We rent out robot spot-welding cells. Guns come back burnt by spatter, knocked about and short of grease. We need an electric servo rod actuator that closes the electrodes, in two versions for the two gun patterns in our fleet: 600 of each a year.

The amplifier stays in the robot's cabinet. It must know the rod's position at power-up, without homing. The electrode arm screws onto the rod and must not turn. Pattern B works under sealer nozzles, so the motor section's sides must wipe clean. With the power off, the rod must stay put, yet users must be able to free a trapped sheet by hand without taking the case apart.

| Need | Target or limit |
|---|---|
| Stroke; speed | 152.4 mm; 400 mm/s |
| Thrust | 8.2 kN lasting, 17.8 kN peak |
| Side load at the rod's tip, welding | 410 N |
| Life between overhauls | 10 million welds, opening 40 mm |
| Holding, power off | 8.2 kN |
| Body section | within 125 x 125 mm |
| Height over connectors | A 150 mm, B 180 mm |
| Length, rod in | 580 mm |
| Mass | 20 kg each |
| Protection | IP65, plugs on |
| Supply | 460 V motor, 4.3 kW lasting; 24 V |
| Works cost | €2,500 each |
| Arm thread | female M20 x 1.5, 25.4 mm deep |
| Face A | four M8 on an 85 mm circle, 22.5° from vertical; two 8 mm dowels, 85 mm apart, upright |
| Face B | four M8 on a 100 mm circle, 18° from horizontal; pilot 80 x 3 mm |
| Cable plugs, from above (MIL-DTL-5015) | power: A 18-10, B 20-4; signals: 20-29 |

---

**Fitting a motor where there is no room for one**

Length and section decide the layout. The motor has to give about 8 N m, which means a stator about 102 mm across and 90 mm long, or 124 mm with its end turns. Beside the screw with a belt, the pair is about 111 + 102 = 213 mm wide, against 125. In line behind the screw, the motor adds its 124 mm: version A grows from 468 to 592 mm and B from 518 to 642, against 580. So I make the rotor a tube with a 50 mm bore and let the nut travel through it. The screw turns with the rotor, and the nut sits in a pocket, 48 mm across outside, at the rear of the hollow rod.

That bore also picks the screw. Ten million welds, closing and opening 40 mm, make 800 km. If all of it were at 8.2 kN, a 5 mm lead needs 160 million turns and a rating of 8.2 x 160^(1/3) = 45 kN. A ball nut of that rating is well over 50 mm across. A 20 x 5 planetary roller screw is rated at 73.3 kN in a 42 mm nut: (73.3 / 8.2)³ = 714 million turns, or 3,570 km. I buy it as a matched set.

The lead is a balance between speed and torque. At 5 mm, 400 mm/s is 4,800 rpm, and the thrusts take 8,200 x 0.005 / (2π x 0.85) = 7.7 N m and, at the peak, 16.7. With drag I allow 8.4 and 17.9. The motor gives 8.5 and 18.4. A 10 mm lead would halve the speed but ask for 15.4 N m all day, which this stator cannot give.

**Where 17.8 kN goes**

Closing the gun pushes the screw backwards. Its 1-in-10 taper seats harder in the rotor's hub, and the hub leans on a back-to-back pair of 7207 bearings. A retainer behind them is held by six M6 screws at 7 kN each, 42 kN in all. Their threads start 14 mm down in the aluminium block, so the screws are long enough to stretch and stay tight when warm. Four M8 tie rods carry the force on to the front head. At 8 kN each they clamp with 32 kN, so at the peak at least 14 kN still closes the joints. When the gun opens, a lock nut pulling with 30 kN keeps the taper seated.

For the bearings I take a catalogue rating of about 29 kN and an equivalent load of 0.57 x 8.2 = 4.7 kN. That gives about 240 million turns, or 1,200 km.

The front end of the rotor only needs centring. A thin 6811 bearing floats there in an aluminium carrier.

**A rod that does not turn and leans little on its nut**

The rod's section stops it turning. Version A has a hexagon, 34.9 mm across flats, in a bronze nose bearing. Version B has a 38.08 mm round rod with two flats 34 mm apart, in a hard chrome finish for the dirtier place.

The side load is worst with the rod fully out. On B the tip is then 218 mm ahead of the nose bearing's middle. Without a second guide, the roller nut would take the reaction. I hang a guide tube behind the nose bearing with a 15 mm PTFE ring in it, 90 mm back. The rod's pocket runs in this ring from 80 mm of stroke on, and the ring takes 410 x 218 / 90 = 1.0 kN, or 1.4 MPa on 48 x 15 mm. Below 80 mm the nut still takes up to about 0.4 kN sideways. That stays open: the screw's maker must rate the nut for it, or the pocket and guide tube must grow longer, for which A has 112 mm of length in hand and B 62.

A brass scraper knocks off spatter ahead of a polyurethane wiper. Grease enters at the bottom of the arm's threaded hole and runs outside an inner sleeve to the nut. Nothing sticks out to be broken, but the arm must come off for greasing.

**Two skins round one drive**

The cost limit makes me share the dear pieces inside: motor, screw, bearings, brake and encoder are the same in both. At 600 a year, an extrusion die at roughly €3,000 costs €5 a housing in its first year, so the two motor housings get dies. A die-casting tool at perhaps €30,000 would put €50 on each casting, and its bores would still need machining. Heads, blocks, rear housings and covers are therefore milled from 6061 bar. Steel is out on mass: on B these four hold about 1 dm³ of metal, so steel would add 5 kg to the 16 kg that I expect, against 20.

Version A has grooves for surface and open corners for its tie rods, with plain lock nuts in front. Both connectors stand side by side at the rear, which keeps it 135 mm high. The phases reach the power one through a lined passage in the block.

Version B has plain sides. Its tie rods run in hollow corners behind 3 mm walls, and sleeve nuts head them in notches at the front. The phases rise from the end turns into a pad on the housing, away from the encoder. The price is 162 mm of height.

Each housing is shrunk onto its stator with 0.14 mm of interference. Aluminium outgrows steel by about 0.09 mm at 80 K warm, so 0.05 mm is left to hold the torque and pass the heat.

**Holding, freeing and stopping**

A spring-applied 9 N m brake sits on the screw behind the bearings. Ignoring friction, it holds 9 x 2π / 0.005 = 11.3 kN. Behind it an Oldham coupling drives an absolute multi-turn encoder. A battery outside the actuator backs it up through the signal cable, so there is no homing while that cable stays plugged in. A gun that comes back from hire has been unplugged, so before release the encoder must become one that counts its turns without a battery and stores the rod's zero itself, as the next cabinet's amplifier can't know it; whether one fits the same space and the cost limit has to be checked. The model still has the battery-backed one.

For hand release, the hub has twelve notches. On A a plug lifts out above them and a screwdriver levers the hub round against the brake: 9 N m at 28 mm is about 320 N, or roughly 60 N on a 150 mm handle. Each notch moves the rod 0.42 mm, so it is slow, and whether it frees a sheet must be tried on a gun. On B the notches lie inside the motor housing, under the tube that keeps the phase leads off the rotor. Without a port there, the user would have to open the rear. So a 14 mm port goes through the housing underneath, away from the pad and the phase leads, and the tube is cut open above it. The block's spigot, with the housing's O-ring, reaches 8 mm into the housing. The port starts 1 mm ahead of it, over the front 4 mm of the notches, and the screwdriver leans a little to reach them. A rubber plug snaps in behind the wall. Its head lies flush in a recess, so that the housing still wipes clean, and a blade pushed in at its edge lifts it out.

A 6 mm polyurethane bumper waits 2 mm beyond each end of the stroke. The rear one lands on a needle bearing, so it cannot lock against the turning hub. They are meant for the peak thrust, at 26 MPa on the rear one and up to 39 on the front one, which bears only outside the nose bearing's mouth, or a run-in at 100 mm/s; both are to be tested. At 400 mm/s the energy is sixteen times that, so the amplifier must slow the rod first.

**Building it and opening it again**

The block stands on the bench with its bearings. Rotor and screw go in, and the lock nut is tightened while a spanner holds the hub by its notches. The retainer and tie rods follow, then the housing with its potted stator comes down over the rotor on a mandrel. The front bearing, head, seals and rod end close the front. Brake, coupling and encoder go on from behind, under the rear housing and cover. No cable inside the actuator moves in service. The leads have spare length, so a connector lifts out for soldering, and the encoder's cable unplugs.

**Against the brief**

- Stroke: met, 152.4 mm, with 2 mm more at each end.
- Speed: met at 4,800 rpm, the motor's top speed, with no reserve.
- Thrust: to be tested. The motor has only 1% in hand lasting and 3% at the peak, and both rest on 85% screw efficiency.
- Side load: to be tested for wear, at 1.0 kN on the ring; open for the nut, at 0.4 kN.
- Life: screw and thrust bearings meet 800 km by calculation, the screw without the nut's side load; nose bearing, wiper, ring and grease are to be tested.
- Holding: met, 11.3 kN against 8.2.
- Position at power-up: missed. It is known while the signal cable stays plugged in; after that it must be taught again.
- Arm not turning: met but for the bearing's play, about 0.3° each way when new; wear is to be tested.
- Freeing by hand: to be tested on both.
- Section: met, 111.3 mm square against 125. Height: met, A 135 mm against 150 and B 162 against 180.
- Length with the vent: met, A 468 and B 518 mm against 580.
- Mass: the nominal figure is 13.8 kg each. With brake and full body length I expect nearer 16 kg. To be weighed.
- IP65: to be tested. At full speed the rod displaces about 26 L/min, while the membrane vent passes 16 at 70 mbar, so the case pressure will swing. How far must be worked out from the air in the case; if the wiper can't hold it, a larger vent is needed.
- Supply: voltages met, with 5 V for the encoder from the amplifier. The 4.3 kW would be used up at the shaft if 8.5 N m and 4,800 rpm lasted together, but they can't: a weld takes 80 mm of travel, or 16 turns. Even at the peak torque that is 18.4 x 2π x 16 = 1,850 J, or 1.9 kW at a brisk one weld a second. This leaves 2.4 kW for the motor's losses, which are to be measured.
- Gun faces, arm thread and plugs: met as given.
- Wiping clean: met on the sides of B's motor section; the screw notches in its head and its connector pad will still collect sealer. The buyer must be asked whether that will do; if not, both need smooth caps.
- Cost: not costed; the bought parts and the milling must be priced before release. The shared drive, two dies only and milled bar serve it.
- Rough use: not shown. Spatter on the scraper and knocks on the connectors, which stand 24 mm proud (B's power one 51 mm, with its pad), are to be tested. With the nipple under the arm, guns may still come back short of grease: one filling must last a hire, or the nipple must move to where users can reach it.

design.py (build123d, millimetres) builds the pieces and their assembly, and ends with product, the parts list, where each made piece names the folder of its shop programs. Its other words: bodies: what moves as one, the first standing still; cables: drawn only; show: about six seconds of the product at work; yearly: how many are made in a year; spec: the ratings, loads, sizes and flows of such a product. Part 1 of 3:

FILE: design.py
"""Two integrated servo rod actuators for spot welding guns: a ribbed and a smooth version round one drive.

Pieces are built with the actuator's axis along z (toward the rod) and its top toward +y.
A station is a place on that axis with the rod retracted; station 0 lies 27 ahead of the thrust bearings.
"""
import math

from build123d import *


def ring(radius, angles):
    return [(radius * math.cos(math.radians(a)), radius * math.sin(math.radians(a))) for a in angles]


def corners(x, y, centre=(0, 0)):
    return [(centre[0] + i * x, centre[1] + j * y) for i, j in ((1, 1), (-1, 1), (-1, -1), (1, -1))]


# ---------------------------------------------------------------- ratings
STROKE = 152.4
OVERTRAVEL, BUMPER_T = 2, 6  # from each end of the stroke to its bumper, and the bumpers' thickness
LEAD = 5
THRUST, PEAK_THRUST, SPEED = 8200, 17800, 400

# ---------------------------------------------------------------- both bodies
WIDTH = 111.3
HALF = WIDTH / 2
EDGE = 0.5  # edge break and lead-in
PITCH = {3: 0.5, 4: 0.7, 5: 0.8, 6: 1, 8: 1.25, 12: 1}
CLEAR = {3: 3.4, 4: 4.5, 5: 5.5, 6: 6.6, 8: 9}
FINE = 1.5  # pitch of all large threads
PLAY = 0.05  # taken off every spigot
TIE, TIE_DEEP = 8, 18
CLOCK_D, CLOCK_L, CLOCK_IN, CLOCK_HOLE_D = 3, 10, 7, 3.1  # pins that clock block, housing, head and nose bearing to each other
HOUSING_BORE, STATOR_D, HOUSING_SHOULDER_L = 100, 102, 5  # as extruded, and as bored from both ends up to a shoulder
SPIGOT_D, SPIGOT_L, SPIGOT_LEAD = STATOR_D - 2 * PLAY, 8, 0.8
SEAL_CORD, SEAL_ROOT, SEAL_FROM, SEAL_W = 2, 98.8, 2.5, 2.7  # groove for an O-ring 98 x 2
CAVITY_D, HEAD_CAVITY_D = 92, 94
GASKET_T, GASKET_GAP, GASKET_INSET = 1, 0.8, 0.4  # free, and as squeezed
ROOM, ROOM_R = 101, 29  # inside of the feedback housings
LIP, LIP_R, LIP_H = ROOM - 0.2, ROOM_R - 0.1, 3  # pilot lip that enters it
WELL, WELL_R = 97, 27  # inside of the lips
LAND, LAND_PLAY = 1, 0.1  # a rim inside each flat gasket: the screws clamp metal on metal there
COVER_SCREW, COVER_SCREW_DEEP, COVER_HOLES, COVER_WAY_D = 5, 14, corners(47, 47), 7
VENT, VENT_PLACE, VENT_THREAD_L = 12, (0, -35), 6  # a membrane vent in each cover lets the case breathe as the rod moves

# ---------------------------------------------------------------- ribbed body
RIBBED_CHAMFER = 7
RIBBED_JOINT = 0  # station of the housing's rear end
RIBBED_HOUSING_L, RIBBED_HEAD_L, RIBBED_BLOCK_L, RIBBED_REAR_L, RIBBED_COVER_T = 236, 58, 63, 78, 5
COVER_SEAL_DEEP = 1.5  # this cover lies metal on metal; a groove round its lip holds an O-ring 110 x 2
RIBBED_HEAD_AT = RIBBED_JOINT + RIBBED_HOUSING_L
RIBBED_FACE = RIBBED_HEAD_AT + RIBBED_HEAD_L
RIBBED_REAR_AT = RIBBED_JOINT - RIBBED_BLOCK_L - GASKET_GAP - RIBBED_REAR_L
RIBBED_TIES = corners(46, 46)
RIBBED_CLOCK = (27.5, -49.5)
RIBBED_NOTCH, RIBBED_FLANGE, NOTCH_R = 36, 14, 8.5
RIBS = [(20, 0), (20, 4), (24, 4), (24, 0), (31.5, 0), (31.5, 7.5), (35, 7.5), (35, 3), (39.5, 3)]  # from the middle of a face: across, down
RIB_R = 1
RIBBED_MOUNTS, RIBBED_MOUNT_DEEP = ring(85 / 2, (67.5, 112.5, 247.5, 292.5)), 12  # M8 for the gun
DOWELS, DOWEL_D, DOWEL_DEEP = ring(85 / 2, (90, 270)), 8, 12.7
TIE_ROD_L, TIE_ROD_IN, TIE_ROD_THREAD = 279, 16, 20  # the run-out of its short thread seats each rod in the block, as on a stud
PORT_D, PORT_AT = 14, -14.5
PLUG_D, PLUG_RIM, PLUG_H = 24, 2, 3.5
PLUG_L, PLUG_BARB, PLUG_BARB_AT, PLUG_BARB_L = 13, 0.4, 10.2, 0.8  # its legs snap behind the wall
PLUG_LEGS, PLUG_BORE, PLUG_LEGS_FROM, PLUG_SLIT = 6, 12.3, 4.5, 2
PRY_W, PRY_H, PRY_AT = 6, 1.2, 11.5  # a notch under its rim, for a screwdriver
PLUG_CORD, PLUG_SEAL_ROOT, PLUG_SEAL_FROM, PLUG_SEAL_W = 1.5, 11.6, 1.5, 2  # groove for an O-ring 11.6 x 1.5
RIBBED_PLUGS_AT = RIBBED_REAR_AT + 21  # station of both connectors
RIBBED_PLUGS_X = 22.5

# ---------------------------------------------------------------- smooth body
SMOOTH_R = 8
SMOOTH_JOINT = -25
SMOOTH_HOUSING_L, SMOOTH_HEAD_L, SMOOTH_BLOCK_L, SMOOTH_REAR_L, SMOOTH_COVER_T = 303, 41, 69, 38, 19.5
SMOOTH_HEAD_AT = SMOOTH_JOINT + SMOOTH_HOUSING_L
SMOOTH_FACE = SMOOTH_HEAD_AT + SMOOTH_HEAD_L
SMOOTH_REAR_AT = SMOOTH_JOINT - SMOOTH_BLOCK_L - GASKET_GAP - SMOOTH_REAR_L
SMOOTH_TIES = corners(45, 45)
SMOOTH_CLOCK = (21, -51)
SMOOTH_NOTCH, SMOOTH_FLANGE = 35, 30
SLEEVE_NUT_HEAD_D, SLEEVE_NUT_HEAD_L, SLEEVE_NUT_AF, SLEEVE_NUT_SOCKET = 14.5, 8, 6, 4.5
SLEEVE_NUT_D, SLEEVE_NUT_L, SLEEVE_NUT_THREAD_L, SLEEVE_NUT_HOLE, LONG_TIE_ROD_L = 11.6, 18, 13, 12, 343
TIE_SOCKET_AF, TIE_SOCKET_DEEP = 4, 4  # in the front end of the long tie rods
VOID_FROM, VOID_WALL, VOID_R = 25, 3, 1.5  # hollow corners of the extrusion
SMOOTH_MOUNTS, SMOOTH_MOUNT_DEEP = ring(100 / 2, (18, 162, 198, 342)), 16.5  # M8 for the gun
COVER_FLOOR, COVER_BORE_D, COVER_BORE_DEEP = 4, 10, 5.5
PAD_L, PAD_W, PAD_H, PAD_R, PAD_AT = 62, 50, 26, 5, 15
PAD_HOLES, PAD_SCREW, PAD_NOTCH_W, PAD_NOTCH_DEEP = corners(21, 23.5), 4, 8, 4.5
PAD_ROOM_W, PAD_ROOM_L, PAD_ROOM_R, PAD_ROOF, PAD_SHELL_DEEP = 30, 52, 6.5, 10, 6.5
LEAD_HOLE_D = 20
SMOOTH_EARTH = (10, -5)  # across, station: on the housing, under the pad
FLUSH_PORT_AT, FLUSH_HEAD_D, FLUSH_HEAD_T = -9, 20, 2  # the override port underneath, just ahead of the block's spigot, and its plug's head
FLUSH_NECK_D, FLUSH_LIP_D, FLUSH_LIP_AT, FLUSH_TIP_D, FLUSH_L = PORT_D + 0.4, 16, 5.2, 12, 9  # the rubber neck is squeezed in the port; the lip snaps behind the wall

# ---------------------------------------------------------------- connectors: MIL-DTL-5015 box receptacles, shells 18 and 20
SHELL_D = {18: 28.6, 20: 31.75}
SHELL_FLANGE = {18: 35, 20: 38.1}
SHELL_HOLES = {18: 27, 20: 29.4}
SHELL_BACK_D = {18: 25.4, 20: 28.6}
SHELL_FLANGE_T, SHELL_H, SHELL_BACK_L, SHELL_WALL, SHELL_DEEP = 3.2, 23, 6, 1.9, 15
SHELL_THREAD_L = 16
SHELL_SCREW, SHELL_ROOM, CUP_L = 3, 1, 4
SCREW_SEAL_T = 1  # bonded seals under the screws whose holes go through a wall
POWER_PINS = corners(3.75, 3.75)
SIGNAL_PINS = [(0, 0), *ring(4.6, range(0, 360, 60)), *ring(9.2, range(0, 360, 36))]

# ---------------------------------------------------------------- motor
STACK_AT, STACK_L, STATOR_BORE, SLOTS = 44, 90, 66.4, 24
STATOR_TIGHT = 0.14  # the housing is shrunk on at 170 C; 0.05 is left when both are 80 K warm
SLOT_FROM, SLOT_TO, SLOT_MOUTH, TOOTH_W = 34.6, 45, 1.6, 4.6
END_TURN_L, END_TURN_D, END_TURN_BORE = 17, 95, 69.5
POLES, MAGNET_ROWS, MAGNET_W, MAGNET_D, MAGNET_SEAT = 8, 2, 20, 65, 28.5
BAND_BORE, BAND_T = MAGNET_D + 0.04, 0.2  # a sleeve over the magnets
GUARD_D, GUARD_GAP = END_TURN_BORE - 0.1, 1  # a tube that carries the stator's bore on, between the leads and the rotor
ROTOR_AT, ROTOR_BORE = -12, 50
ROTOR_SEAT_D, ROTOR_SEAT_L = 49.5, 14  # pressed on the hub
ROTOR_PIN_D, ROTOR_PIN_L, ROTOR_PIN_AT, ROTOR_SLOT_W, ROTOR_SLOT_L = 3, 10, ROTOR_AT + 2, 3.2, 4  # two pins in the hub, in open slots of the tube
ROTOR_REAR_D, ROTOR_D, ROTOR_FRONT_D, ROTOR_LAND, ROTOR_SHOULDER_L = 55, 61, 57.5, 2, 3
CARRIER_AT, CARRIER_RIM_BORE, CARRIER_RIM_L, CARRIER_WEB, CARRIER_HUB_D, CARRIER_L = STACK_AT + STACK_L, 98, 20, 4, 79, 34
CARRIER_LIP_BORE, CARRIER_LIP_T, CARRIER_AIR, CARRIER_AIR_D = 67, 2, ring(44, range(30, 360, 60)), 7
FRONT_BEARING, FRONT_BEARING_AT = (55, 72, 9), CARRIER_AT + CARRIER_RIM_L + CARRIER_LIP_T + 1  # 6811: bore, outside, width
ROTOR_L = FRONT_BEARING_AT + FRONT_BEARING[2] + 1 - ROTOR_AT
STATOR_SEAT_TO = CARRIER_AT + CARRIER_RIM_L + CARRIER_WEB

# ---------------------------------------------------------------- hub, thrust bearings and retainer
THRUST_BEARING, BEARINGS_TO = (35, 72, 17), -27  # 7207: bore, outside, width
BEARINGS_FROM = BEARINGS_TO - 2 * THRUST_BEARING[2]
SHOULDER_BORE, SHOULDER_T, BEARING_TIGHT = 63, 5, 0.015
HUB_SHOULDER_D, HUB_SHOULDER_L, HUB_D, HUB_SPIGOT_L, HUB_TIGHT = 45, 4.5, 60, 12, 0.035
HUB_FACE = ROTOR_AT + HUB_SPIGOT_L
RELIEF_DEEP, GRIND_RELIEF_L = 0.3, 2  # at the shoulders of the ground bearing seats
STOP_BEARING, STOP_RACE_T = (25, 42, 4), 1  # AXK 2542 between two AS 2542: the rear bumper lands on it, so it can't lock on the turning hub
HUB_BOSS_D, HUB_BOSS_BORE, HUB_BOSS_L = STOP_BEARING[0] - 2 * PLAY, 21, 7
SNAP_RING, SNAP_GROOVE_AT, SNAP_GROOVE_W = (23.8, 27.3, 1.2), STOP_BEARING[2] + 0.2, 1.3  # WR 25: bore, outside, width
HUB_RECESS_D, HUB_WEB = 26, 3
HUB_NOTCHES, HUB_NOTCH_W, HUB_NOTCH_AT = 12, 6, 29.5
TAPER_D, TAPER_L, TAPER_END_D = 19, 25, 16.5  # 1 in 10
WASHER_D, WASHER_T = 45, 1
LOCK_FLANGE_D, LOCK_FLANGE_T, LOCK_AF, LOCK_HEX_L, LOCK_NOSE_D, LOCK_NOSE_L = 44, 5, 30, 6, 24, 4  # tightened to 80 N m, for 30 kN
WELL_FLOOR = -63
HUB_SHORT, RETAINER_GAP = 1.2, 0.8  # nut and retainer still clamp a pair of bearings that is 0.5 narrow
RETAINER_D, RETAINER_T, RETAINER_BOSS_D, RETAINER_RECESS_D, RETAINER_BORE, RETAINER_WEB = 96, 8, 74, 48, 37, 1
RETAINER_HOLES, RETAINER_SCREW, RETAINER_SCREW_L = ring(42.5, range(30, 360, 60)), 6, 35  # grade 12.9, tightened to 7 N m, for 7 kN each
RETAINER_SCREW_FREE, RETAINER_SCREW_DEEP = 14, 27.7  # the block's thread starts deep, so that the screws stretch and stay tight when warm
PASSAGE_D, LINER_BORE, LINER_OUT = 7, 6, 2  # each passage is lined, past both its edges
SIGNAL_PASSAGE, POWER_PASSAGE = ring(42, (60, 120))
RIBBED_EARTH = ring(52.5, (135,))[0]
EARTH_SCREW, EARTH_DEEP = 4, 8

# ---------------------------------------------------------------- brake, coupling and encoder
BRAKE_AT, BRAKE_D, BRAKE_L = -75, 76, 36
BRAKE_HOLES, BRAKE_SCREW, BRAKE_SCREW_DEEP = ring(66 / 2, (30, 150, 270)), 4, 9
BRAKE_DISC, BRAKE_BETWEEN, BRAKE_PLATE, BRAKE_GAP, BRAKE_SLEEVE = 3, 2, 4, 0.15, 7
BRAKE_PACK = 2 * BRAKE_DISC + BRAKE_BETWEEN  # two discs, with a plate between them
BRAKE_BORE, BRAKE_HUB_D, BRAKE_HUB_L, BRAKE_RECESS_D, BRAKE_RECESS = 12, 22, 16, 48, 1
BRAKE_FLOAT = 1  # of its hub on the key, each way
BRAKE_KEY, BRAKE_KEY_L, BRAKE_KEY_IN, BRAKE_LEADS_AT = 4, 14, 2.5, BRAKE_AT - 16
COUPLING_AT, COUPLING_D, COUPLING_HUB_L, COUPLING_DISC_T, TENON_W, TENON_H = BRAKE_AT - BRAKE_HUB_L - BRAKE_FLOAT, 19, 8.5, 5.5, 5, 2
STUB_D, STUB_L, COUPLING_TIGHT = 8, 8, 0.02
MOUNT_AT, MOUNT_T, MOUNT_BORE = BRAKE_AT - BRAKE_L, 6, 24
ENCODER_AT, ENCODER_D, ENCODER_L, ENCODER_FLANGE_D, ENCODER_FLANGE_T, ENCODER_PILOT_L = MOUNT_AT - MOUNT_T, 44, 17, 58, 3, 2
ENCODER_SHAFT_D, ENCODER_SHAFT_OUT, ENCODER_FLAT, ENCODER_FLAT_FROM = 6, 10.5, 2.5, 3
SET_SCREW, SET_SCREW_L = 3, 6  # holds the coupling on the encoder's flat, so that no pressing force goes through its bearings
ENCODER_HOLES, ENCODER_SCREW = ring(25.5, (90, 210, 330)), 3
BOARD_AT, BOARD_T, SOCKET, SOCKET_Y = ENCODER_AT - ENCODER_L, 1.6, (7, 13, 5), -10

# ---------------------------------------------------------------- roller screw
SCREW_D, NUT_D, NUT_L, NUT_AT, ROLLERS, STARTS = 20, 42, 64, 21, 10, 5
ROLLER_D = SCREW_D / (STARTS - 2)
NUT_BORE, ORBIT_R = SCREW_D + 2 * ROLLER_D, (SCREW_D + ROLLER_D) / 2
GEAR_D, GEAR_L, GEAR_FROM, CAGE_T, JOURNAL_D, CLIP_D, CLIP_T, RUN = 36, 7, 7, 3, 3.5, 37.4, 1.2, 0.2
SCREW_FROM, SCREW_TO = HUB_FACE + 2, 244
LOCK_THREAD, LOCK_THREAD_AT, LOCK_THREAD_L = 16, BRAKE_AT + BRAKE_FLOAT, 20
TIP_D, TIP_L, TIP_GROOVE_D, TIP_GROOVE_W = 12, 9, 11.5, 1.1
GUIDE_D, GUIDE_L, GUIDE_FLOAT, GUIDE_VENTS, GUIDE_VENT_D = 22.5, 6, 0.3, ring(9, range(0, 360, 60)), 2.5
NUT_KEY, NUT_KEY_L, NUT_KEY_IN, KEYWAY_W, KEYWAY_TO, CHIP_HOLE_D = 4, 16, 2.5, 4.04, 22.7, 5

# ---------------------------------------------------------------- thrust tubes and rod ends
ROD_D, ROD_AF, ROD_BORE = 38.08, 34.9, 28
ROUND_AF = 34  # two flats on the round rod take the screw's torque as a couple
ROD_LEAD = 0.8  # lead-in round the rods' ends and the nose bearings' mouths
TUBE_AT, POCKET_D, POCKET_PLAY, POCKET_FLOOR_T, FLAT_FROM = 12.5, 48, 0.04, 7, 1.5
POCKET_LEAD, POCKET_LEAD_L = 1, 3  # into the wear ring
POCKET_R = 0.8  # round the floor that takes the thrust
CAP_THREAD, CAP_L, CAP_BORE, CAP_PINS, CAP_PIN_D, CAP_PIN_DEEP = 44, 9, 28, ring(17.5, range(45, 360, 90)), 4, 5
RELIEF_L, FUNNEL_D = 3, 34
COLLAR_AT, COLLAR_T, COLLAR_BORE, GREASE_HOLES, GREASE_D = NUT_AT + NUT_L, 3, 22, ring(15.2, range(45, 360, 90)), 2.5
SLEEVE_D, SLEEVE_WALL, SLEEVE_AT, SLEEVE_PLAY = 25, 1, COLLAR_AT + COLLAR_T / 2, 0.5
FRONT_BUMPER_D, FRONT_BUMPER_BORE, BUMPER_SEAT_D = 46, 36.5, 37.5  # stretched into the grinding relief at the tube's shoulder
REAR_BUMPER_D, REAR_BUMPER_BORE = STOP_BEARING[1], 30  # on the nut's cap
HEX_END_AT, HEX_END_L = RIBBED_FACE + 21, 12
ROUND_END_AT, ROUND_END_L = SMOOTH_FACE + 39.5, 17
END_THREAD, END_THREAD_L = 30, 22  # into the tube, with thread lock like the nut's cap and the screw's lock nut
TOOL_THREAD, TOOL_THREAD_L = 20, 25.4  # M20 x 1.5 for the gun's electrode arm
NIPPLE_DEEP, NIPPLE_THREAD, NIPPLE_THREAD_L, CROSS_HOLE_DEEP = 37, 6, 7, 46.3
END_SHOULDER, END_L = 49, 57
END_SEAL_ROOT, END_SEAL_FROM = 19.8, 51.5  # groove for an O-ring 19 x 2

# ---------------------------------------------------------------- noses
BUSH_D, BUSH_FLANGE_D, BUSH_FLANGE_T, BUSH_PILOT_L, BUSH_PLAY = 46, 74, 3.5, 2, 0.12  # the rod's plating takes 0.04 of the play
HEX_BUSH_L, ROUND_BUSH_L, BUSH_REAR = 24, 30, -BUSH_FLANGE_T - BUSH_PILOT_L
BUSH_HOLES, BUSH_SCREW, BUSH_SCREW_DEEP, BUSH_CLOCK = ring(32.5, range(45, 360, 90)), 4, 9, (0, -32.5)
BUSH_GROOVE_D, BUSH_GROOVE_W, BUSH_GROOVE_AT, FEED_D = 41.5, 5, 10, 1.5  # with the rod out, a hole in its wall feeds this groove with grease
GUIDE_TUBE_D, GUIDE_TUBE_BORE, GUIDE_TUBE_L, GUIDE_TUBE_FLANGE_T = 56, 50, 86, 4.5
GUIDE_TUBE_AIR_D, GUIDE_TUBE_AIR_AT = 8, 20
WEAR_RING_D, WEAR_RING_W, WEAR_RING_AT, WEAR_RING_PLAY = 53, 15, 4, 0.1  # in the outer half of the stroke the tube's pocket runs in it
HEX_SHOULDER = COLLAR_AT + COLLAR_T + POCKET_FLOOR_T
TO_BUSH = BUMPER_T + STROKE + OVERTRAVEL - BUSH_REAR
HEX_BUSH_AT, ROUND_BUSH_AT = HEX_SHOULDER + TO_BUSH, SMOOTH_HEAD_AT + 3
ROUND_SHOULDER = ROUND_BUSH_AT - TO_BUSH
FEED_AT = TO_BUSH + BUSH_GROOVE_AT - STROKE  # from the tube's shoulder
WIPER_D, WIPER_T, WIPER_TIGHT, SCRAPER_FLANGE_T, SCRAPER_PLAY = 50, 3.5, 0.9, 2, 0.2
HEX_SCRAPER_AF, HEX_SCRAPER_R, HEX_SCRAPER_L = 42, 6, 7.5
ROUND_SCRAPER_D, ROUND_SCRAPER_L = 46, 7.5
SCRAPER_BEVEL = 3  # thins each scraper to a lip
HEX_PLATE_D, HEX_PLATE_T, HEX_PLATE_SUNK, HEX_PLATE_HOLES = 67, 3, 3.2, ring(28.5, (0, 120, 240))  # nothing but the scraper stands above the face
PILOT_D, PILOT_T, PILOT_SPIGOT_L, PILOT_HOLES = 80, 3, 2, ring(33.5, range(30, 360, 60))
PLATE_SCREW, PLATE_SINK_D, PLATE_SCREW_DEEP = 3, 6.8, 8.5

# ---------------------------------------------------------------- the two units on the floor: x, y of station 0
RIBBED_PLACE, SMOOTH_PLACE = (-201, 126), (-100, -126)


# ================================================================ sketches and cutters
def half_section(*points):
    """Half the section of a turned piece, from (diameter, z) corners."""
    with BuildSketch(Plane.XZ) as section:
        Polygon(*[(d / 2, z) for d, z in points], align=None)
    return section.sketch


def bevelled(z):
    with BuildSketch(Plane.XY.offset(z)) as outline:
        Rectangle(WIDTH, WIDTH)
        chamfer(outline.vertices(), RIBBED_CHAMFER)
    return outline.sketch


def rounded(z, side=WIDTH, radius=SMOOTH_R):
    with BuildSketch(Plane.XY.offset(z)) as outline:
        RectangleRounded(side, side, radius)
    return outline.sketch


def hexagon(z, across, radius=0):
    with BuildSketch(Plane.XY.offset(z)) as outline:
        RegularPolygon(across / 2, 6, major_radius=False, rotation=30)
        if radius:
            fillet(outline.vertices(), radius)
    return outline.sketch


def hex_rod(z, play=0):
    """The hexagon rod's section: its corners are left round."""
    with BuildSketch(Plane.XY.offset(z)) as outline:
        Circle((ROD_D + play) / 2)
        RegularPolygon((ROD_AF + play) / 2, 6, major_radius=False, rotation=30, mode=Mode.INTERSECT)
    return outline.sketch


def round_rod(z, play=0):
    """The round rod's section."""
    with BuildSketch(Plane.XY.offset(z)) as outline:
        Circle((ROD_D + play) / 2)
        Rectangle(2 * ROD_D, ROUND_AF + play, mode=Mode.INTERSECT)
    return outline.sketch


def notches(z, inner):
    with BuildSketch(Plane.XY.offset(z)) as cut:
        with Locations(*corners(inner + HALF / 2, inner + HALF / 2)):
            RectangleRounded(HALF, HALF, NOTCH_R)
    return cut.sketch


def tap_drill_depth(d, deep):
    return deep + 3 * PITCH[d]


def drilled(d, deep):
    """A blind hole, down from z = 0, with the drill's point."""
    with BuildPart() as hole:
        revolve(half_section((0, 0), (d, 0), (d, -deep), (0, -deep - d / 2 / math.tan(math.radians(70)))), Axis.Z)
    return hole.part


def tapped(d, deep):
    """A blind tapped hole, down from z = 0."""
    with BuildPart() as hole:
        Cylinder(d / 2, deep, align=DOWN)
        add(drilled(d - PITCH[d], tap_drill_depth(d, deep)))
    return hole.part


def dowel_hole(d, deep):
    """A blind reamed hole with its lead-in, down from z = 0."""
    with BuildPart() as hole:
        add(drilled(d, deep))
        Cone(d / 2, d / 2 + EDGE, EDGE, align=DOWN)
    return hole.part


UP, DOWN = (Align.CENTER, Align.CENTER, Align.MIN), (Align.CENTER, Align.CENTER, Align.MAX)


def from_front(points, z):
    return [Location((x, y, z)) for x, y in points]


def from_rear(points, z):
    return [Location((x, y, z), (180, 0, 0)) for x, y in points]


def from_top(points, y=HALF):
    """Places on the top face, from (across, z)."""
    return [Location((x, y, z), (-90, 0, 0)) for x, z in points]


def from_below(z):
    """A place in the middle of the underside."""
    return Rot(0, 0, 180) * from_top([(0, z)])[0]


def end_edges(part, end):
    """The outer edge of the front (-1) or rear (0) face."""
    return part.faces().filter_by(Plane.XY).sort_by(Axis.Z)[end].outer_wire().edges()


def spigot(z, way):
    """The spigot with its O-ring groove that enters the motor housing from the face at z."""
    d = SPIGOT_D
    steps = [(0, 0), (d, 0), (d, SEAL_FROM), (SEAL_ROOT, SEAL_FROM), (SEAL_ROOT, SEAL_FROM + SEAL_W), (d, SEAL_FROM + SEAL_W),
             (d, SPIGOT_L - SPIGOT_LEAD), (d - 2 * SPIGOT_LEAD, SPIGOT_L), (0, SPIGOT_L)]
    return half_section(*[(d, z + way * along) for d, along in steps][::way])


def bore(d, z0, z1):
    """A bore from z0 to z1 with a lead-in at z0."""
    way = 1 if z1 > z0 else -1
    return half_section(*[(0, z0), (d + 2 * EDGE, z0), (d, z0 + way * EDGE), (d, z1), (0, z1)][::way])


def washer_section(d, hole, length, edge=EDGE):
    """A ring from z = 0 with all four edges broken."""
    return half_section((hole + 2 * edge, 0), (d - 2 * edge, 0), (d, edge), (d, length - edge), (d - 2 * edge, length),
                        (hole + 2 * edge, length), (hole, length - edge), (hole, edge))


def shell_holes(shell, centre):
    return corners(SHELL_HOLES[shell] / 2, SHELL_HOLES[shell] / 2, centre)


# ================================================================ motor housings
def ribbed_section():
    eighth = [(across, HALF - down) for across, down in RIBS]
    quarter = [(y, x) for x, y in eighth] + [(RIBS[-1][0], RIBS[-1][0])] + eighth[::-1]
    outline = [(x * c - y * s, x * s + y * c) for c, s in ((1, 0), (0, 1), (-1, 0), (0, -1)) for x, y in quarter]
    with BuildSketch() as section:
        Polygon(*outline, align=None)
        fillet(section.vertices(), RIB_R)
        Circle(HOUSING_BORE / 2, mode=Mode.SUBTRACT)
    return section.sketch


def smooth_section():
    with BuildSketch() as voids:
        RectangleRounded(WIDTH - 2 * VOID_WALL, WIDTH - 2 * VOID_WALL, SMOOTH_R - VOID_WALL)
        Circle(STATOR_D / 2 + VOID_WALL, mode=Mode.SUBTRACT)
        Rectangle(2 * VOID_FROM, WIDTH, mode=Mode.SUBTRACT)
        Rectangle(WIDTH, 2 * VOID_FROM, mode=Mode.SUBTRACT)
        fillet([v for v in voids.vertices() if math.isclose(min(abs(v.X), abs(v.Y)), VOID_FROM)], VOID_R)
    with BuildSketch() as section:
        RectangleRounded(WIDTH, WIDTH, SMOOTH_R)
        Circle(HOUSING_BORE / 2, mode=Mode.SUBTRACT)
        add(voids.sketch, mode=Mode.SUBTRACT)
    return section.sketch


CLOCK_HOLE_DEEP = CLOCK_L - CLOCK_IN + 1.5


def housing(section, joint, length, clock):
    with BuildPart() as tube:
        extrude(section, length, dir=(0, 0, 1))
        revolve(bore(STATOR_D, 0, STATOR_SEAT_TO - joint), Axis.Z, mode=Mode.SUBTRACT)  # stator and carrier
        revolve(bore(STATOR_D, length, STATOR_SEAT_TO + HOUSING_SHOULDER_L - joint), Axis.Z, mode=Mode.SUBTRACT)  # the head's spigot
        with Locations(*from_rear([clock], 0), *from_front([clock], length)):
            add(drilled(CLOCK_HOLE_D, CLOCK_HOLE_DEEP), mode=Mode.SUBTRACT)
    return tube.part


def make_ribbed_housing():
    return housing(ribbed_section(), RIBBED_JOINT, RIBBED_HOUSING_L, RIBBED_CLOCK)


PAD_SCREWS = [(x, PAD_AT + along) for x, along in PAD_HOLES]  # across, station


def make_smooth_housing():
    with BuildPart() as tube:
        add(housing(smooth_section(), SMOOTH_JOINT, SMOOTH_HOUSING_L, SMOOTH_CLOCK))
        with Locations(*from_top([(0, PAD_AT - SMOOTH_JOINT)])):
            Cylinder(LEAD_HOLE_D / 2, HALF / 2, align=DOWN, mode=Mode.SUBTRACT)
            Cone(LEAD_HOLE_D / 2, LEAD_HOLE_D / 2 + EDGE, EDGE, align=DOWN, mode=Mode.SUBTRACT)
        with Locations(*from_top([(x, s - SMOOTH_JOINT) for x, s in (*PAD_SCREWS, SMOOTH_EARTH)])):
            Cylinder(PAD_SCREW / 2, HALF / 2, align=DOWN, mode=Mode.SUBTRACT)
        with Locations(from_below(FLUSH_PORT_AT - SMOOTH_JOINT)):  # manual override, over the front ends of the hub's notches
            Cylinder(PORT_D / 2, HALF / 2, align=DOWN, mode=Mode.SUBTRACT)
            Cylinder(FLUSH_HEAD_D / 2, FLUSH_HEAD_T, align=DOWN, mode=Mode.SUBTRACT)
    return tube.part


# ================================================================ front heads
HEX_PLATE_AT = RIBBED_FACE - HEX_PLATE_SUNK
PILOT_AT = SMOOTH_FACE - PILOT_SPIGOT_L
WIPER_DEEP = SCRAPER_FLANGE_T + WIPER_T


def head(outline, length, flange, notch, ties, tie_hole, clock, mounts, mount_deep, bush_z):
    with BuildPart() as block:
        extrude(outline, length)
        extrude(notches(flange, notch), length, mode=Mode.SUBTRACT)
        chamfer([*end_edges(block.part, 0), *end_edges(block.part, -1)], EDGE)
        revolve(spigot(0, -1), Axis.Z)
        revolve(bore(HEAD_CAVITY_D, -SPIGOT_L, bush_z), Axis.Z, mode=Mode.SUBTRACT)
        revolve(bore(BUSH_D, bush_z, length), Axis.Z, mode=Mode.SUBTRACT)
        with Locations(*from_rear([clock], 0), *from_rear([BUSH_CLOCK], bush_z)):
            add(dowel_hole(CLOCK_D, CLOCK_IN), mode=Mode.SUBTRACT)
        with Locations(*from_rear(BUSH_HOLES, bush_z)):
            add(tapped(BUSH_SCREW, BUSH_SCREW_DEEP), mode=Mode.SUBTRACT)
        with Locations(*from_front(ties, flange)):
            Cylinder(tie_hole / 2, flange, align=DOWN, mode=Mode.SUBTRACT)
        with Locations(*from_front(mounts, length)):
            add(tapped(TIE, mount_deep), mode=Mode.SUBTRACT)
            Cone(TIE / 2, TIE / 2 + EDGE, EDGE, align=DOWN, mode=Mode.SUBTRACT)
    return block.part


def make_ribbed_head():
    bush_z, plate_z = HEX_BUSH_AT - RIBBED_HEAD_AT, HEX_PLATE_AT - RIBBED_HEAD_AT
    with BuildPart() as block:
        add(head(bevelled(0), RIBBED_HEAD_L, RIBBED_FLANGE, RIBBED_NOTCH, RIBBED_TIES, CLEAR[TIE], RIBBED_CLOCK, RIBBED_MOUNTS, RIBBED_MOUNT_DEEP, bush_z))
        revolve(bore(WIPER_D, plate_z, plate_z - WIPER_DEEP), Axis.Z, mode=Mode.SUBTRACT)
        revolve(bore(HEX_PLATE_D + 0.2, RIBBED_HEAD_L, plate_z), Axis.Z, mode=Mode.SUBTRACT)
        with Locations(*from_front(HEX_PLATE_HOLES, plate_z)):
            add(tapped(PLATE_SCREW, PLATE_SCREW_DEEP), mode=Mode.SUBTRACT)
        with Locations(*from_front(DOWELS, RIBBED_HEAD_L)):
            add(dowel_hole(DOWEL_D, DOWEL_DEEP), mode=Mode.SUBTRACT)
    return block.part


def make_smooth_head():
    with BuildPart() as block:
        add(head(rounded(0), SMOOTH_HEAD_L, SMOOTH_FLANGE, SMOOTH_NOTCH, SMOOTH_TIES, SLEEVE_NUT_HOLE, SMOOTH_CLOCK, SMOOTH_MOUNTS, SMOOTH_MOUNT_DEEP,
                 ROUND_BUSH_AT - SMOOTH_HEAD_AT))
        revolve(bore(WIPER_D, SMOOTH_HEAD_L, PILOT_AT - SMOOTH_HEAD_AT - WIPER_DEEP), Axis.Z, mode=Mode.SUBTRACT)
        with Locations(*from_front(PILOT_HOLES, SMOOTH_HEAD_L)):
            add(tapped(PLATE_SCREW, PLATE_SCREW_DEEP), mode=Mode.SUBTRACT)
    return block.part


# ================================================================ bearing blocks (z is the station)
CAVITY_FLOOR = BEARINGS_TO + SHOULDER_T


def bearing_block(outline, joint, length, ties, clock, passages):
    rear = joint - length
    with BuildPart() as block:
        extrude(outline(rear), length)
        chamfer([*end_edges(block.part, 0), *end_edges(block.part, -1)], EDGE)
        extrude(rounded(rear, ROOM + 2 * LAND, ROOM_R + LAND), -GASKET_GAP)
        extrude(rounded(rear, LIP, LIP_R), -LIP_H)
        chamfer(end_edges(block.part, 0), EDGE)
        extrude(rounded(WELL_FLOOR, WELL, WELL_R), -length, mode=Mode.SUBTRACT)
        revolve(spigot(joint, 1), Axis.Z)
        revolve(bore(CAVITY_D, joint + SPIGOT_L, CAVITY_FLOOR), Axis.Z, mode=Mode.SUBTRACT)
        revolve(bore(THRUST_BEARING[1], WELL_FLOOR, BEARINGS_TO), Axis.Z, mode=Mode.SUBTRACT)
        with Locations((0, 0, BEARINGS_TO)):
            Cylinder(SHOULDER_BORE / 2, SHOULDER_T, align=UP, mode=Mode.SUBTRACT)
        with Locations(*from_front(passages, CAVITY_FLOOR)):
            Cylinder(PASSAGE_D / 2, CAVITY_FLOOR - WELL_FLOOR, align=DOWN, mode=Mode.SUBTRACT)
        with Locations(*from_front(ties, joint)):
            add(tapped(TIE, TIE_DEEP), mode=Mode.SUBTRACT)
            Cone(TIE / 2, TIE / 2 + EDGE, EDGE, align=DOWN, mode=Mode.SUBTRACT)
        with Locations(*from_front([clock], joint)):
            add(dowel_hole(CLOCK_D, CLOCK_IN), mode=Mode.SUBTRACT)
        with Locations(*from_rear(RETAINER_HOLES, WELL_FLOOR)):
            add(drilled(CLEAR[RETAINER_SCREW], RETAINER_SCREW_FREE), mode=Mode.SUBTRACT)
            add(tapped(RETAINER_SCREW, RETAINER_SCREW_DEEP), mode=Mode.SUBTRACT)
        with Locations(*from_rear(COVER_HOLES, rear)):
            add(tapped(COVER_SCREW, COVER_SCREW_DEEP), mode=Mode.SUBTRACT)
    return block.part


def make_ribbed_block():
    with BuildPart() as block:
        add(bearing_block(bevelled, RIBBED_JOINT, RIBBED_BLOCK_L, RIBBED_TIES, RIBBED_CLOCK, (SIGNAL_PASSAGE, POWER_PASSAGE)))
        with Locations(*from_top([(0, PORT_AT)])):  # manual override, over the hub's notches
            Cylinder(PORT_D / 2, HALF / 2, align=DOWN, mode=Mode.SUBTRACT)
            Cone(PORT_D / 2, PORT_D / 2 + EDGE, EDGE, align=DOWN, mode=Mode.SUBTRACT)
        with Locations(*from_rear([RIBBED_EARTH], WELL_FLOOR)):
            add(tapped(EARTH_SCREW, EARTH_DEEP), mode=Mode.SUBTRACT)
    return block.part


def make_smooth_block():
    return bearing_block(rounded, SMOOTH_JOINT, SMOOTH_BLOCK_L, SMOOTH_TIES, SMOOTH_CLOCK, (SIGNAL_PASSAGE,))


PLUG_DOME_R = ((PLUG_D / 2) ** 2 + (PLUG_H - PLUG_RIM) ** 2) / (2 * (PLUG_H - PLUG_RIM))
PLUG_SHANK_D, PLUG_BARB_D = PORT_D - 2 * PLAY, PORT_D + 2 * PLUG_BARB
PLUG_BARB_FROM = PLUG_BARB_AT + PLUG_BARB + PLAY  # its back slopes at 45 degrees


def plug_blank():
    """The plug as turned, before its head is domed."""
    d, groove_to = PLUG_SHANK_D, PLUG_SEAL_FROM + PLUG_SEAL_W
    shank = [(0, PLUG_LEGS_FROM), (PLUG_BORE, PLUG_LEGS_FROM), (PLUG_BORE, PLUG_L), (d - 0.4, PLUG_L), (PLUG_BARB_D, PLUG_BARB_AT + PLUG_BARB_L), (PLUG_BARB_D, PLUG_BARB_FROM),
             (d, PLUG_BARB_AT), (d, groove_to), (PLUG_SEAL_ROOT, groove_to), (PLUG_SEAL_ROOT, PLUG_SEAL_FROM), (d, PLUG_SEAL_FROM), (d, 0)]
    with BuildPart() as plug:
        revolve(half_section(*[(d, -deep) for d, deep in shank], (PLUG_D, 0), (PLUG_D, PLUG_H), (0, PLUG_H)), Axis.Z)
    return plug.part


def make_override_plug():
    with BuildPart() as plug:
        add(plug_blank())
        with BuildSketch(Plane.XZ):  # dome
            with BuildLine():
                RadiusArc((0, PLUG_H), (PLUG_D / 2, PLUG_RIM), PLUG_DOME_R)
                Polyline((PLUG_D / 2, PLUG_RIM), (PLUG_D, PLUG_RIM), (PLUG_D, 2 * PLUG_H), (0, 2 * PLUG_H), (0, PLUG_H))
            make_face()
        revolve(axis=Axis.Z, mode=Mode.SUBTRACT)
        with Locations((0, 0, -PLUG_LEGS_FROM)):
            with PolarLocations(0, PLUG_LEGS // 2, angular_range=180):
                Box(PLUG_D, PLUG_SLIT, PLUG_L, align=DOWN, mode=Mode.SUBTRACT)
        with BuildSketch():
            with Locations((PRY_AT + PRY_W / 2, 0)):
                SlotCenterToCenter(PRY_W, PRY_W)
        extrude(amount=PRY_H, mode=Mode.SUBTRACT)
    return plug.part


def make_flush_plug():
    """Closes the smooth housing's override port; z = 0 is its outer face."""
    with BuildPart() as plug:
        revolve(half_section((0, -FLUSH_L), (FLUSH_TIP_D, -FLUSH_L), (FLUSH_LIP_D, -FLUSH_LIP_AT - 0.6), (FLUSH_NECK_D, -FLUSH_LIP_AT),
                             (FLUSH_NECK_D, -FLUSH_HEAD_T), (FLUSH_HEAD_D, -FLUSH_HEAD_T), (FLUSH_HEAD_D, 0), (0, 0)), Axis.Z)
    return plug.part


def tie_rod(length):
    with BuildPart() as rod:
        Cylinder(TIE / 2, length, align=UP)
        chamfer(rod.edges().filter_by(GeomType.CIRCLE), 0.8)
    return rod.part


def make_tie_rod():
    return tie_rod(TIE_ROD_L)


def make_long_tie_rod():
    with BuildPart() as rod:
        add(tie_rod(LONG_TIE_ROD_L))
        with Locations((0, 0, LONG_TIE_ROD_L)):
            add(drilled(TIE_SOCKET_AF, TIE_SOCKET_DEEP + 1), mode=Mode.SUBTRACT)
        extrude(hexagon(LONG_TIE_ROD_L, TIE_SOCKET_AF + 0.1), -TIE_SOCKET_DEEP, mode=Mode.SUBTRACT)
    return rod.part


def make_sleeve_nut():
    """Heads the smooth unit's hidden tie rods like a cap screw."""
    with BuildPart() as sleeve_nut:
        revolve(half_section((0, -SLEEVE_NUT_L), (SLEEVE_NUT_D - 0.6, -SLEEVE_NUT_L), (SLEEVE_NUT_D, 0.3 - SLEEVE_NUT_L), (SLEEVE_NUT_D, 0), (SLEEVE_NUT_HEAD_D, 0),
                             (SLEEVE_NUT_HEAD_D, SLEEVE_NUT_HEAD_L - 0.8), (SLEEVE_NUT_HEAD_D - 1.6, SLEEVE_NUT_HEAD_L), (0, SLEEVE_NUT_HEAD_L)), Axis.Z)
        with Locations(*from_rear([(0, 0)], -SLEEVE_NUT_L)):
            add(tapped(TIE, SLEEVE_NUT_THREAD_L), mode=Mode.SUBTRACT)
        with Locations((0, 0, SLEEVE_NUT_HEAD_L)):
            add(drilled(SLEEVE_NUT_AF, SLEEVE_NUT_SOCKET + 1), mode=Mode.SUBTRACT)
        extrude(hexagon(SLEEVE_NUT_HEAD_L, SLEEVE_NUT_AF + 0.1), -SLEEVE_NUT_SOCKET, mode=Mode.SUBTRACT)
    return sleeve_nut.part


# ================================================================ feedback housings, covers and pad
RIBBED_SOCKETS = [(18, (-RIBBED_PLUGS_X, RIBBED_PLUGS_AT - RIBBED_REAR_AT)), (20, (RIBBED_PLUGS_X, RIBBED_PLUGS_AT - RIBBED_REAR_AT))]
SMOOTH_SOCKETS = [(20, (0, SMOOTH_REAR_L / 2))]


def feedback_housing(outline, length, sockets):
    with BuildPart() as shell:
        extrude(outline, length)
        chamfer([*end_edges(shell.part, 0), *end_edges(shell.part, -1)], EDGE)
        extrude(rounded(0, ROOM, ROOM_R), length, mode=Mode.SUBTRACT)
        with Locations(*from_front(COVER_HOLES, length)):
            Cylinder(COVER_WAY_D / 2, length, align=DOWN, mode=Mode.SUBTRACT)
        for size, centre in sockets:
            with Locations(*from_top([centre])):
                Cylinder((SHELL_BACK_D[size] + SHELL_ROOM) / 2, HALF / 2, align=DOWN, mode=Mode.SUBTRACT)
            with Locations(*from_top(shell_holes(size, centre))):
                Cylinder(SHELL_SCREW / 2, HALF / 2, align=DOWN, mode=Mode.SUBTRACT)
    return shell.part


def make_ribbed_feedback_housing():
    return feedback_housing(bevelled(0), RIBBED_REAR_L, RIBBED_SOCKETS)


def make_smooth_feedback_housing():
    return feedback_housing(rounded(0), SMOOTH_REAR_L, SMOOTH_SOCKETS)


def cover(outline, thickness, floor, land):
    with BuildPart() as lid:
        extrude(outline, -thickness)
        chamfer([*end_edges(lid.part, 0), *end_edges(lid.part, -1)], EDGE)
        if land:
            extrude(rounded(0, ROOM + 2 * LAND, ROOM_R + LAND), GASKET_GAP)
        extrude(rounded(0, LIP, LIP_R), LIP_H)
        chamfer(end_edges(lid.part, -1), EDGE)
        extrude(rounded(floor - thickness, WELL, WELL_R), thickness + LIP_H, mode=Mode.SUBTRACT)
        with Locations(*from_front(COVER_HOLES, 0)):
            Cylinder(CLEAR[COVER_SCREW] / 2, thickness, align=DOWN, mode=Mode.SUBTRACT)
        with Locations(VENT_PLACE):
            Cylinder(VENT / 2, thickness, align=DOWN, mode=Mode.SUBTRACT)
    return lid.part


def make_ribbed_cover():
    with BuildPart() as lid:
        add(cover(bevelled(0), RIBBED_COVER_T, RIBBED_COVER_T, land=False))
        with BuildSketch():  # the O-ring's groove
            RectangleRounded(LIP + 2 * SEAL_W, LIP + 2 * SEAL_W, LIP_R + SEAL_W)
            RectangleRounded(LIP, LIP, LIP_R, mode=Mode.SUBTRACT)
        extrude(amount=-COVER_SEAL_DEEP, mode=Mode.SUBTRACT)
    return lid.part


def make_smooth_cover():
    with BuildPart() as lid:
        add(cover(rounded(0), SMOOTH_COVER_T, COVER_FLOOR, land=True))
        with Locations(*from_rear(COVER_HOLES, -SMOOTH_COVER_T)):
            Cylinder(COVER_BORE_D / 2, COVER_BORE_DEEP, align=DOWN, mode=Mode.SUBTRACT)
    return lid.part


ROUND_LAND = LAND + LAND_PLAY


def make_housing_gasket():
    with BuildPart() as gasket:
        with BuildSketch() as flat:
            Rectangle(WIDTH - 2 * GASKET_INSET, WIDTH - 2 * GASKET_INSET)
            chamfer(flat.vertices(), RIBBED_CHAMFER)
            RectangleRounded(ROOM + 2 * ROUND_LAND, ROOM + 2 * ROUND_LAND, ROOM_R + ROUND_LAND, mode=Mode.SUBTRACT)
            with Locations(*COVER_HOLES):
                Circle(CLEAR[COVER_SCREW] / 2, mode=Mode.SUBTRACT)
        extrude(amount=GASKET_T)
    return gasket.part


def pad_outline():
    with BuildSketch() as outline:
        RectangleRounded(PAD_W, PAD_L, PAD_R)
        with Locations(*PAD_HOLES):
            Circle(CLEAR[PAD_SCREW] / 2, mode=Mode.SUBTRACT)
    return outline.sketch


def pad_room(z, wider=0):
    with BuildSketch(Plane.XY.offset(z)) as outline:
        RectangleRounded(PAD_ROOM_W + 2 * wider, PAD_ROOM_L + 2 * wider, PAD_ROOM_R + wider)
    return outline.sketch


def make_connector_pad():
    with BuildPart() as pad:
        extrude(pad_outline(), PAD_H)
        extrude(pad_room(0, LAND), -GASKET_GAP)
        extrude(pad_room(PAD_H - PAD_ROOF), -PAD_H, mode=Mode.SUBTRACT)
        with BuildSketch(Plane.XY.offset(PAD_H)):  # the screws' heads lie in notches, open to the sides
            with Locations(*[(x + math.copysign(PAD_NOTCH_W / 2, x), y) for x, y in PAD_HOLES]):
                SlotCenterToCenter(PAD_NOTCH_W, PAD_NOTCH_W)
        extrude(amount=-PAD_NOTCH_DEEP, mode=Mode.SUBTRACT)
        with Locations((0, 0, PAD_H)):
            Cylinder((SHELL_BACK_D[20] + SHELL_ROOM) / 2, PAD_ROOF, align=DOWN, mode=Mode.SUBTRACT)
        with Locations(*from_front(shell_holes(20, (0, 0)), PAD_H)):
            add(tapped(SHELL_SCREW, PAD_SHELL_DEEP), mode=Mode.SUBTRACT)
    return pad.part


def make_pad_gasket():
    with BuildPart() as gasket:
        extrude(pad_outline(), GASKET_T)
        extrude(pad_room(0, ROUND_LAND), GASKET_T, mode=Mode.SUBTRACT)
    return gasket.part


# ================================================================ rotor
SEAT_FROM, SEAT_TO = STACK_AT - ROTOR_AT, STACK_AT + STACK_L - ROTOR_AT  # magnet seats along the tube


def pin_places(z):
    """The outer ends of the rotor's two pins."""
    return [Rot(0, 0, turn) * from_top([(0, z)], ROTOR_REAR_D / 2)[0] for turn in (0, 180)]


JOURNAL_FROM, ROTOR_JOURNAL_D = FRONT_BEARING_AT - ROTOR_AT, FRONT_BEARING[0] + BEARING_TIGHT


def make_rotor_tube():
    lands, relief, shoulder = (SEAT_FROM - ROTOR_LAND, SEAT_TO + ROTOR_LAND), FRONT_BEARING[0] - 2 * RELIEF_DEEP, JOURNAL_FROM - ROTOR_SHOULDER_L
    with BuildPart() as tube:
        revolve(half_section((ROTOR_SEAT_D + 2 * EDGE, 0), (ROTOR_REAR_D, 0), (ROTOR_REAR_D, lands[0]), (ROTOR_D, lands[0]), (ROTOR_D, lands[1]),
                             (ROTOR_REAR_D, lands[1]), (ROTOR_REAR_D, shoulder), (ROTOR_FRONT_D, shoulder),
                             (ROTOR_FRONT_D, JOURNAL_FROM), (relief, JOURNAL_FROM), (relief, JOURNAL_FROM + GRIND_RELIEF_L), (ROTOR_JOURNAL_D, JOURNAL_FROM + GRIND_RELIEF_L),
                             (ROTOR_JOURNAL_D, ROTOR_L - EDGE), (ROTOR_JOURNAL_D - 2 * EDGE, ROTOR_L), (ROTOR_BORE + 2 * EDGE, ROTOR_L), (ROTOR_BORE, ROTOR_L - EDGE),
                             (ROTOR_BORE, ROTOR_SEAT_L + 1), (ROTOR_SEAT_D, ROTOR_SEAT_L), (ROTOR_SEAT_D, EDGE)), Axis.Z)
        Box(ROTOR_SLOT_W, ROTOR_D, ROTOR_SLOT_L, align=UP, mode=Mode.SUBTRACT)
        with Locations((0, 0, SEAT_FROM)):
            with PolarLocations(MAGNET_SEAT, POLES):
                Box(MAGNET_W, 2 * MAGNET_W, STACK_L, align=(Align.MIN, Align.CENTER, Align.MIN), mode=Mode.SUBTRACT)
    return tube.part


def make_magnet():
    with BuildPart() as magnet:
        with BuildSketch():
            Circle(MAGNET_D / 2)
            with Locations((MAGNET_SEAT, 0)):
                Rectangle(MAGNET_W, MAGNET_W, align=(Align.MIN, Align.CENTER), mode=Mode.INTERSECT)
        extrude(amount=STACK_L / MAGNET_ROWS - 0.2)
    return magnet.part


def make_magnet_sleeve():
    return plain_ring(BAND_BORE, BAND_BORE + 2 * BAND_T, STACK_L)


SHORT_GUARD_L, LONG_GUARD_L = STACK_AT - PORT_AT - PORT_D / 2, STACK_AT - CAVITY_FLOOR - GUARD_GAP  # the short one leaves the override port free


def lead_guard(length):
    """z = 0 lies on the stack. Its mouth also leads the rotor in, before the magnets reach the iron."""
    with BuildPart() as tube:
        revolve(half_section((STATOR_BORE + 3 * EDGE, -length), (GUARD_D, -length), (GUARD_D, -EDGE), (GUARD_D - 2 * EDGE, 0), (STATOR_BORE, 0), (STATOR_BORE, 4 * EDGE - length)), Axis.Z)
    return tube.part


def make_short_lead_guard():
    return lead_guard(SHORT_GUARD_L)


def make_long_lead_guard():
    with BuildPart() as tube:
        add(lead_guard(LONG_GUARD_L))
        with Locations((0, 0, -LONG_GUARD_L)):  # open underneath, for the screwdriver; the phase leads pass above
            Box(FLUSH_HEAD_D, GUARD_D, LONG_GUARD_L - STACK_AT + FLUSH_PORT_AT + PORT_D / 2, align=(Align.CENTER, Align.MAX, Align.MIN), mode=Mode.SUBTRACT)
    return tube.part


HUB_REAR, HUB_FLANGE_TO, HUB_FRONT = BEARINGS_FROM + HUB_SHORT - BEARINGS_TO, ROTOR_AT - BEARINGS_TO, HUB_FACE - BEARINGS_TO


HUB_SEAT_D, HUB_PLUG_D, HUB_RELIEF_D = THRUST_BEARING[0] + BEARING_TIGHT, ROTOR_SEAT_D + HUB_TIGHT, THRUST_BEARING[0] - 2 * RELIEF_DEEP
HUB_RECESS_TO, HUB_TOP, HUB_PIN_DEEP, HUB_GROOVE_Z = HUB_FRONT - TAPER_L - HUB_WEB, HUB_FRONT + HUB_BOSS_L, ROTOR_PIN_L + 0.2, HUB_FRONT + SNAP_GROOVE_AT

def make_rotor_hub():
    with BuildPart() as hub:
        revolve(half_section((TAPER_END_D, HUB_RECESS_TO), (HUB_RECESS_D, HUB_RECESS_TO), (HUB_RECESS_D, HUB_REAR), (HUB_SEAT_D - 2 * EDGE, HUB_REAR),
                             (HUB_SEAT_D, HUB_REAR + 2 * EDGE), (HUB_SEAT_D, -GRIND_RELIEF_L), (HUB_RELIEF_D, -GRIND_RELIEF_L), (HUB_RELIEF_D, 0), (HUB_SHOULDER_D, 0),
                             (HUB_SHOULDER_D, HUB_SHOULDER_L), (HUB_D, HUB_SHOULDER_L), (HUB_D, HUB_FLANGE_TO), (ROTOR_SEAT_D - 2 * RELIEF_DEEP, HUB_FLANGE_TO),
                             (ROTOR_SEAT_D - 2 * RELIEF_DEEP, HUB_FLANGE_TO + GRIND_RELIEF_L), (HUB_PLUG_D, HUB_FLANGE_TO + GRIND_RELIEF_L),
                             (HUB_PLUG_D, HUB_FRONT - 2 * EDGE), (HUB_PLUG_D - 2 * EDGE, HUB_FRONT), (HUB_BOSS_D, HUB_FRONT), (HUB_BOSS_D, HUB_GROOVE_Z),
                             (SNAP_RING[0], HUB_GROOVE_Z), (SNAP_RING[0], HUB_GROOVE_Z + SNAP_GROOVE_W), (HUB_BOSS_D, HUB_GROOVE_Z + SNAP_GROOVE_W),
                             (HUB_BOSS_D, HUB_TOP - EDGE), (HUB_BOSS_D - 2 * EDGE, HUB_TOP),
                             (HUB_BOSS_BORE, HUB_TOP), (HUB_BOSS_BORE, HUB_FRONT), (TAPER_D, HUB_FRONT), (TAPER_END_D, HUB_FRONT - TAPER_L)), Axis.Z)
        with Locations(*pin_places(ROTOR_PIN_AT - BEARINGS_TO)):
            Cylinder(ROTOR_PIN_D / 2, HUB_PIN_DEEP, align=DOWN, mode=Mode.SUBTRACT)
        with BuildSketch(Plane.XY.offset(HUB_SHOULDER_L)):  # notches for a screwdriver
            with PolarLocations(HUB_NOTCH_AT + HUB_NOTCH_W / 2, HUB_NOTCHES):
                SlotCenterToCenter(HUB_NOTCH_W, HUB_NOTCH_W)
        extrude(amount=HUB_FLANGE_TO - HUB_SHOULDER_L, mode=Mode.SUBTRACT)
    return hub.part


LOCK_FLANGE_AT, LOCK_END = -WASHER_T - LOCK_FLANGE_T, -WASHER_T - LOCK_FLANGE_T - LOCK_HEX_L


def make_screw_lock_nut():
    """z = 0 is the bearings' rear face. Its flange carries the pull; a step centres the washer."""
    step = THRUST_BEARING[0] - 0.2
    with BuildPart() as lock_nut:
        revolve(half_section((0, LOCK_FLANGE_AT), (LOCK_FLANGE_D, LOCK_FLANGE_AT), (LOCK_FLANGE_D, -WASHER_T), (step, -WASHER_T), (step, 0.3), (LOCK_NOSE_D, 0.3),
                             (LOCK_NOSE_D, LOCK_NOSE_L - EDGE), (LOCK_NOSE_D - 2 * EDGE, LOCK_NOSE_L), (0, LOCK_NOSE_L)), Axis.Z)
        extrude(hexagon(LOCK_FLANGE_AT, LOCK_AF, 1.5), -LOCK_HEX_L)
        Cylinder(LOCK_THREAD / 2, -2 * LOCK_END, mode=Mode.SUBTRACT)
    return lock_nut.part


def bumper(d, hole):
    with BuildPart() as pad:
        with BuildSketch():
            Circle(d / 2)
            Circle(hole / 2, mode=Mode.SUBTRACT)
        extrude(amount=BUMPER_T)
    return pad.part


def make_rear_bumper():
    return bumper(REAR_BUMPER_D, REAR_BUMPER_BORE)


def make_front_bumper():
    return bumper(FRONT_BUMPER_D, FRONT_BUMPER_BORE)


def make_bearing_carrier():
    """The bearing floats in its seat. When the housing is pulled off, the lip behind the seat draws the bearing off the rotor."""
    d, seat, web, lip = STATOR_D - PLAY, FRONT_BEARING[1] + 0.03, CARRIER_RIM_L + CARRIER_WEB, CARRIER_RIM_L + CARRIER_LIP_T
    with BuildPart() as carrier:
        revolve(half_section((CARRIER_RIM_BORE, 0), (d, 0), (d, web - EDGE), (d - 2 * EDGE, web), (CARRIER_HUB_D, web), (CARRIER_HUB_D, CARRIER_L),
                             (seat + 2 * EDGE, CARRIER_L), (seat, CARRIER_L - EDGE), (seat, lip), (CARRIER_LIP_BORE, lip), (CARRIER_LIP_BORE, CARRIER_RIM_L),
                             (CARRIER_RIM_BORE, CARRIER_RIM_L)), Axis.Z)
        with Locations(*from_front(CARRIER_AIR, web)):  # the air that the rod moves passes here, not through the bearing
            Cylinder(CARRIER_AIR_D / 2, CARRIER_WEB, align=DOWN, mode=Mode.SUBTRACT)
    return carrier.part


RETAINER_AT = WELL_FLOOR - RETAINER_GAP
RETAINER_NOSE, RETAINER_BACK, RETAINER_RECESS = BEARINGS_FROM - RETAINER_AT, BRAKE_AT - RETAINER_AT, BEARINGS_FROM + LOCK_FLANGE_AT - 1 - RETAINER_AT
LINER_AT = RETAINER_AT - RETAINER_T - LINER_OUT
LINER_L = CAVITY_FLOOR + LINER_OUT - LINER_AT


def make_bearing_retainer():
    """Clamps the outer rings; its back is the brake's friction face."""
    nose = THRUST_BEARING[1] - PLAY
    with BuildPart() as plate:
        revolve(half_section((RETAINER_BORE, RETAINER_BACK), (RETAINER_BOSS_D, RETAINER_BACK), (RETAINER_BOSS_D, -RETAINER_T), (RETAINER_D, -RETAINER_T),
                             (RETAINER_D, -EDGE), (RETAINER_D - 2 * EDGE, 0), (nose, 0), (nose, RETAINER_NOSE - EDGE), (nose - 2 * EDGE, RETAINER_NOSE),
                             (SHOULDER_BORE, RETAINER_NOSE), (SHOULDER_BORE, RETAINER_WEB), (RETAINER_RECESS_D, RETAINER_WEB), (RETAINER_RECESS_D, RETAINER_RECESS),
                             (RETAINER_BORE, RETAINER_RECESS)), Axis.Z)
        with Locations(*from_front(RETAINER_HOLES, 0)):
            Cylinder(CLEAR[RETAINER_SCREW] / 2, RETAINER_T, align=DOWN, mode=Mode.SUBTRACT)
        with Locations(*from_front((SIGNAL_PASSAGE, POWER_PASSAGE), 0)):
            Cylinder(PASSAGE_D / 2, RETAINER_T, align=DOWN, mode=Mode.SUBTRACT)
        with Locations(*from_rear(BRAKE_HOLES, RETAINER_BACK)):
            add(tapped(BRAKE_SCREW, BRAKE_SCREW_DEEP), mode=Mode.SUBTRACT)
    return plate.part
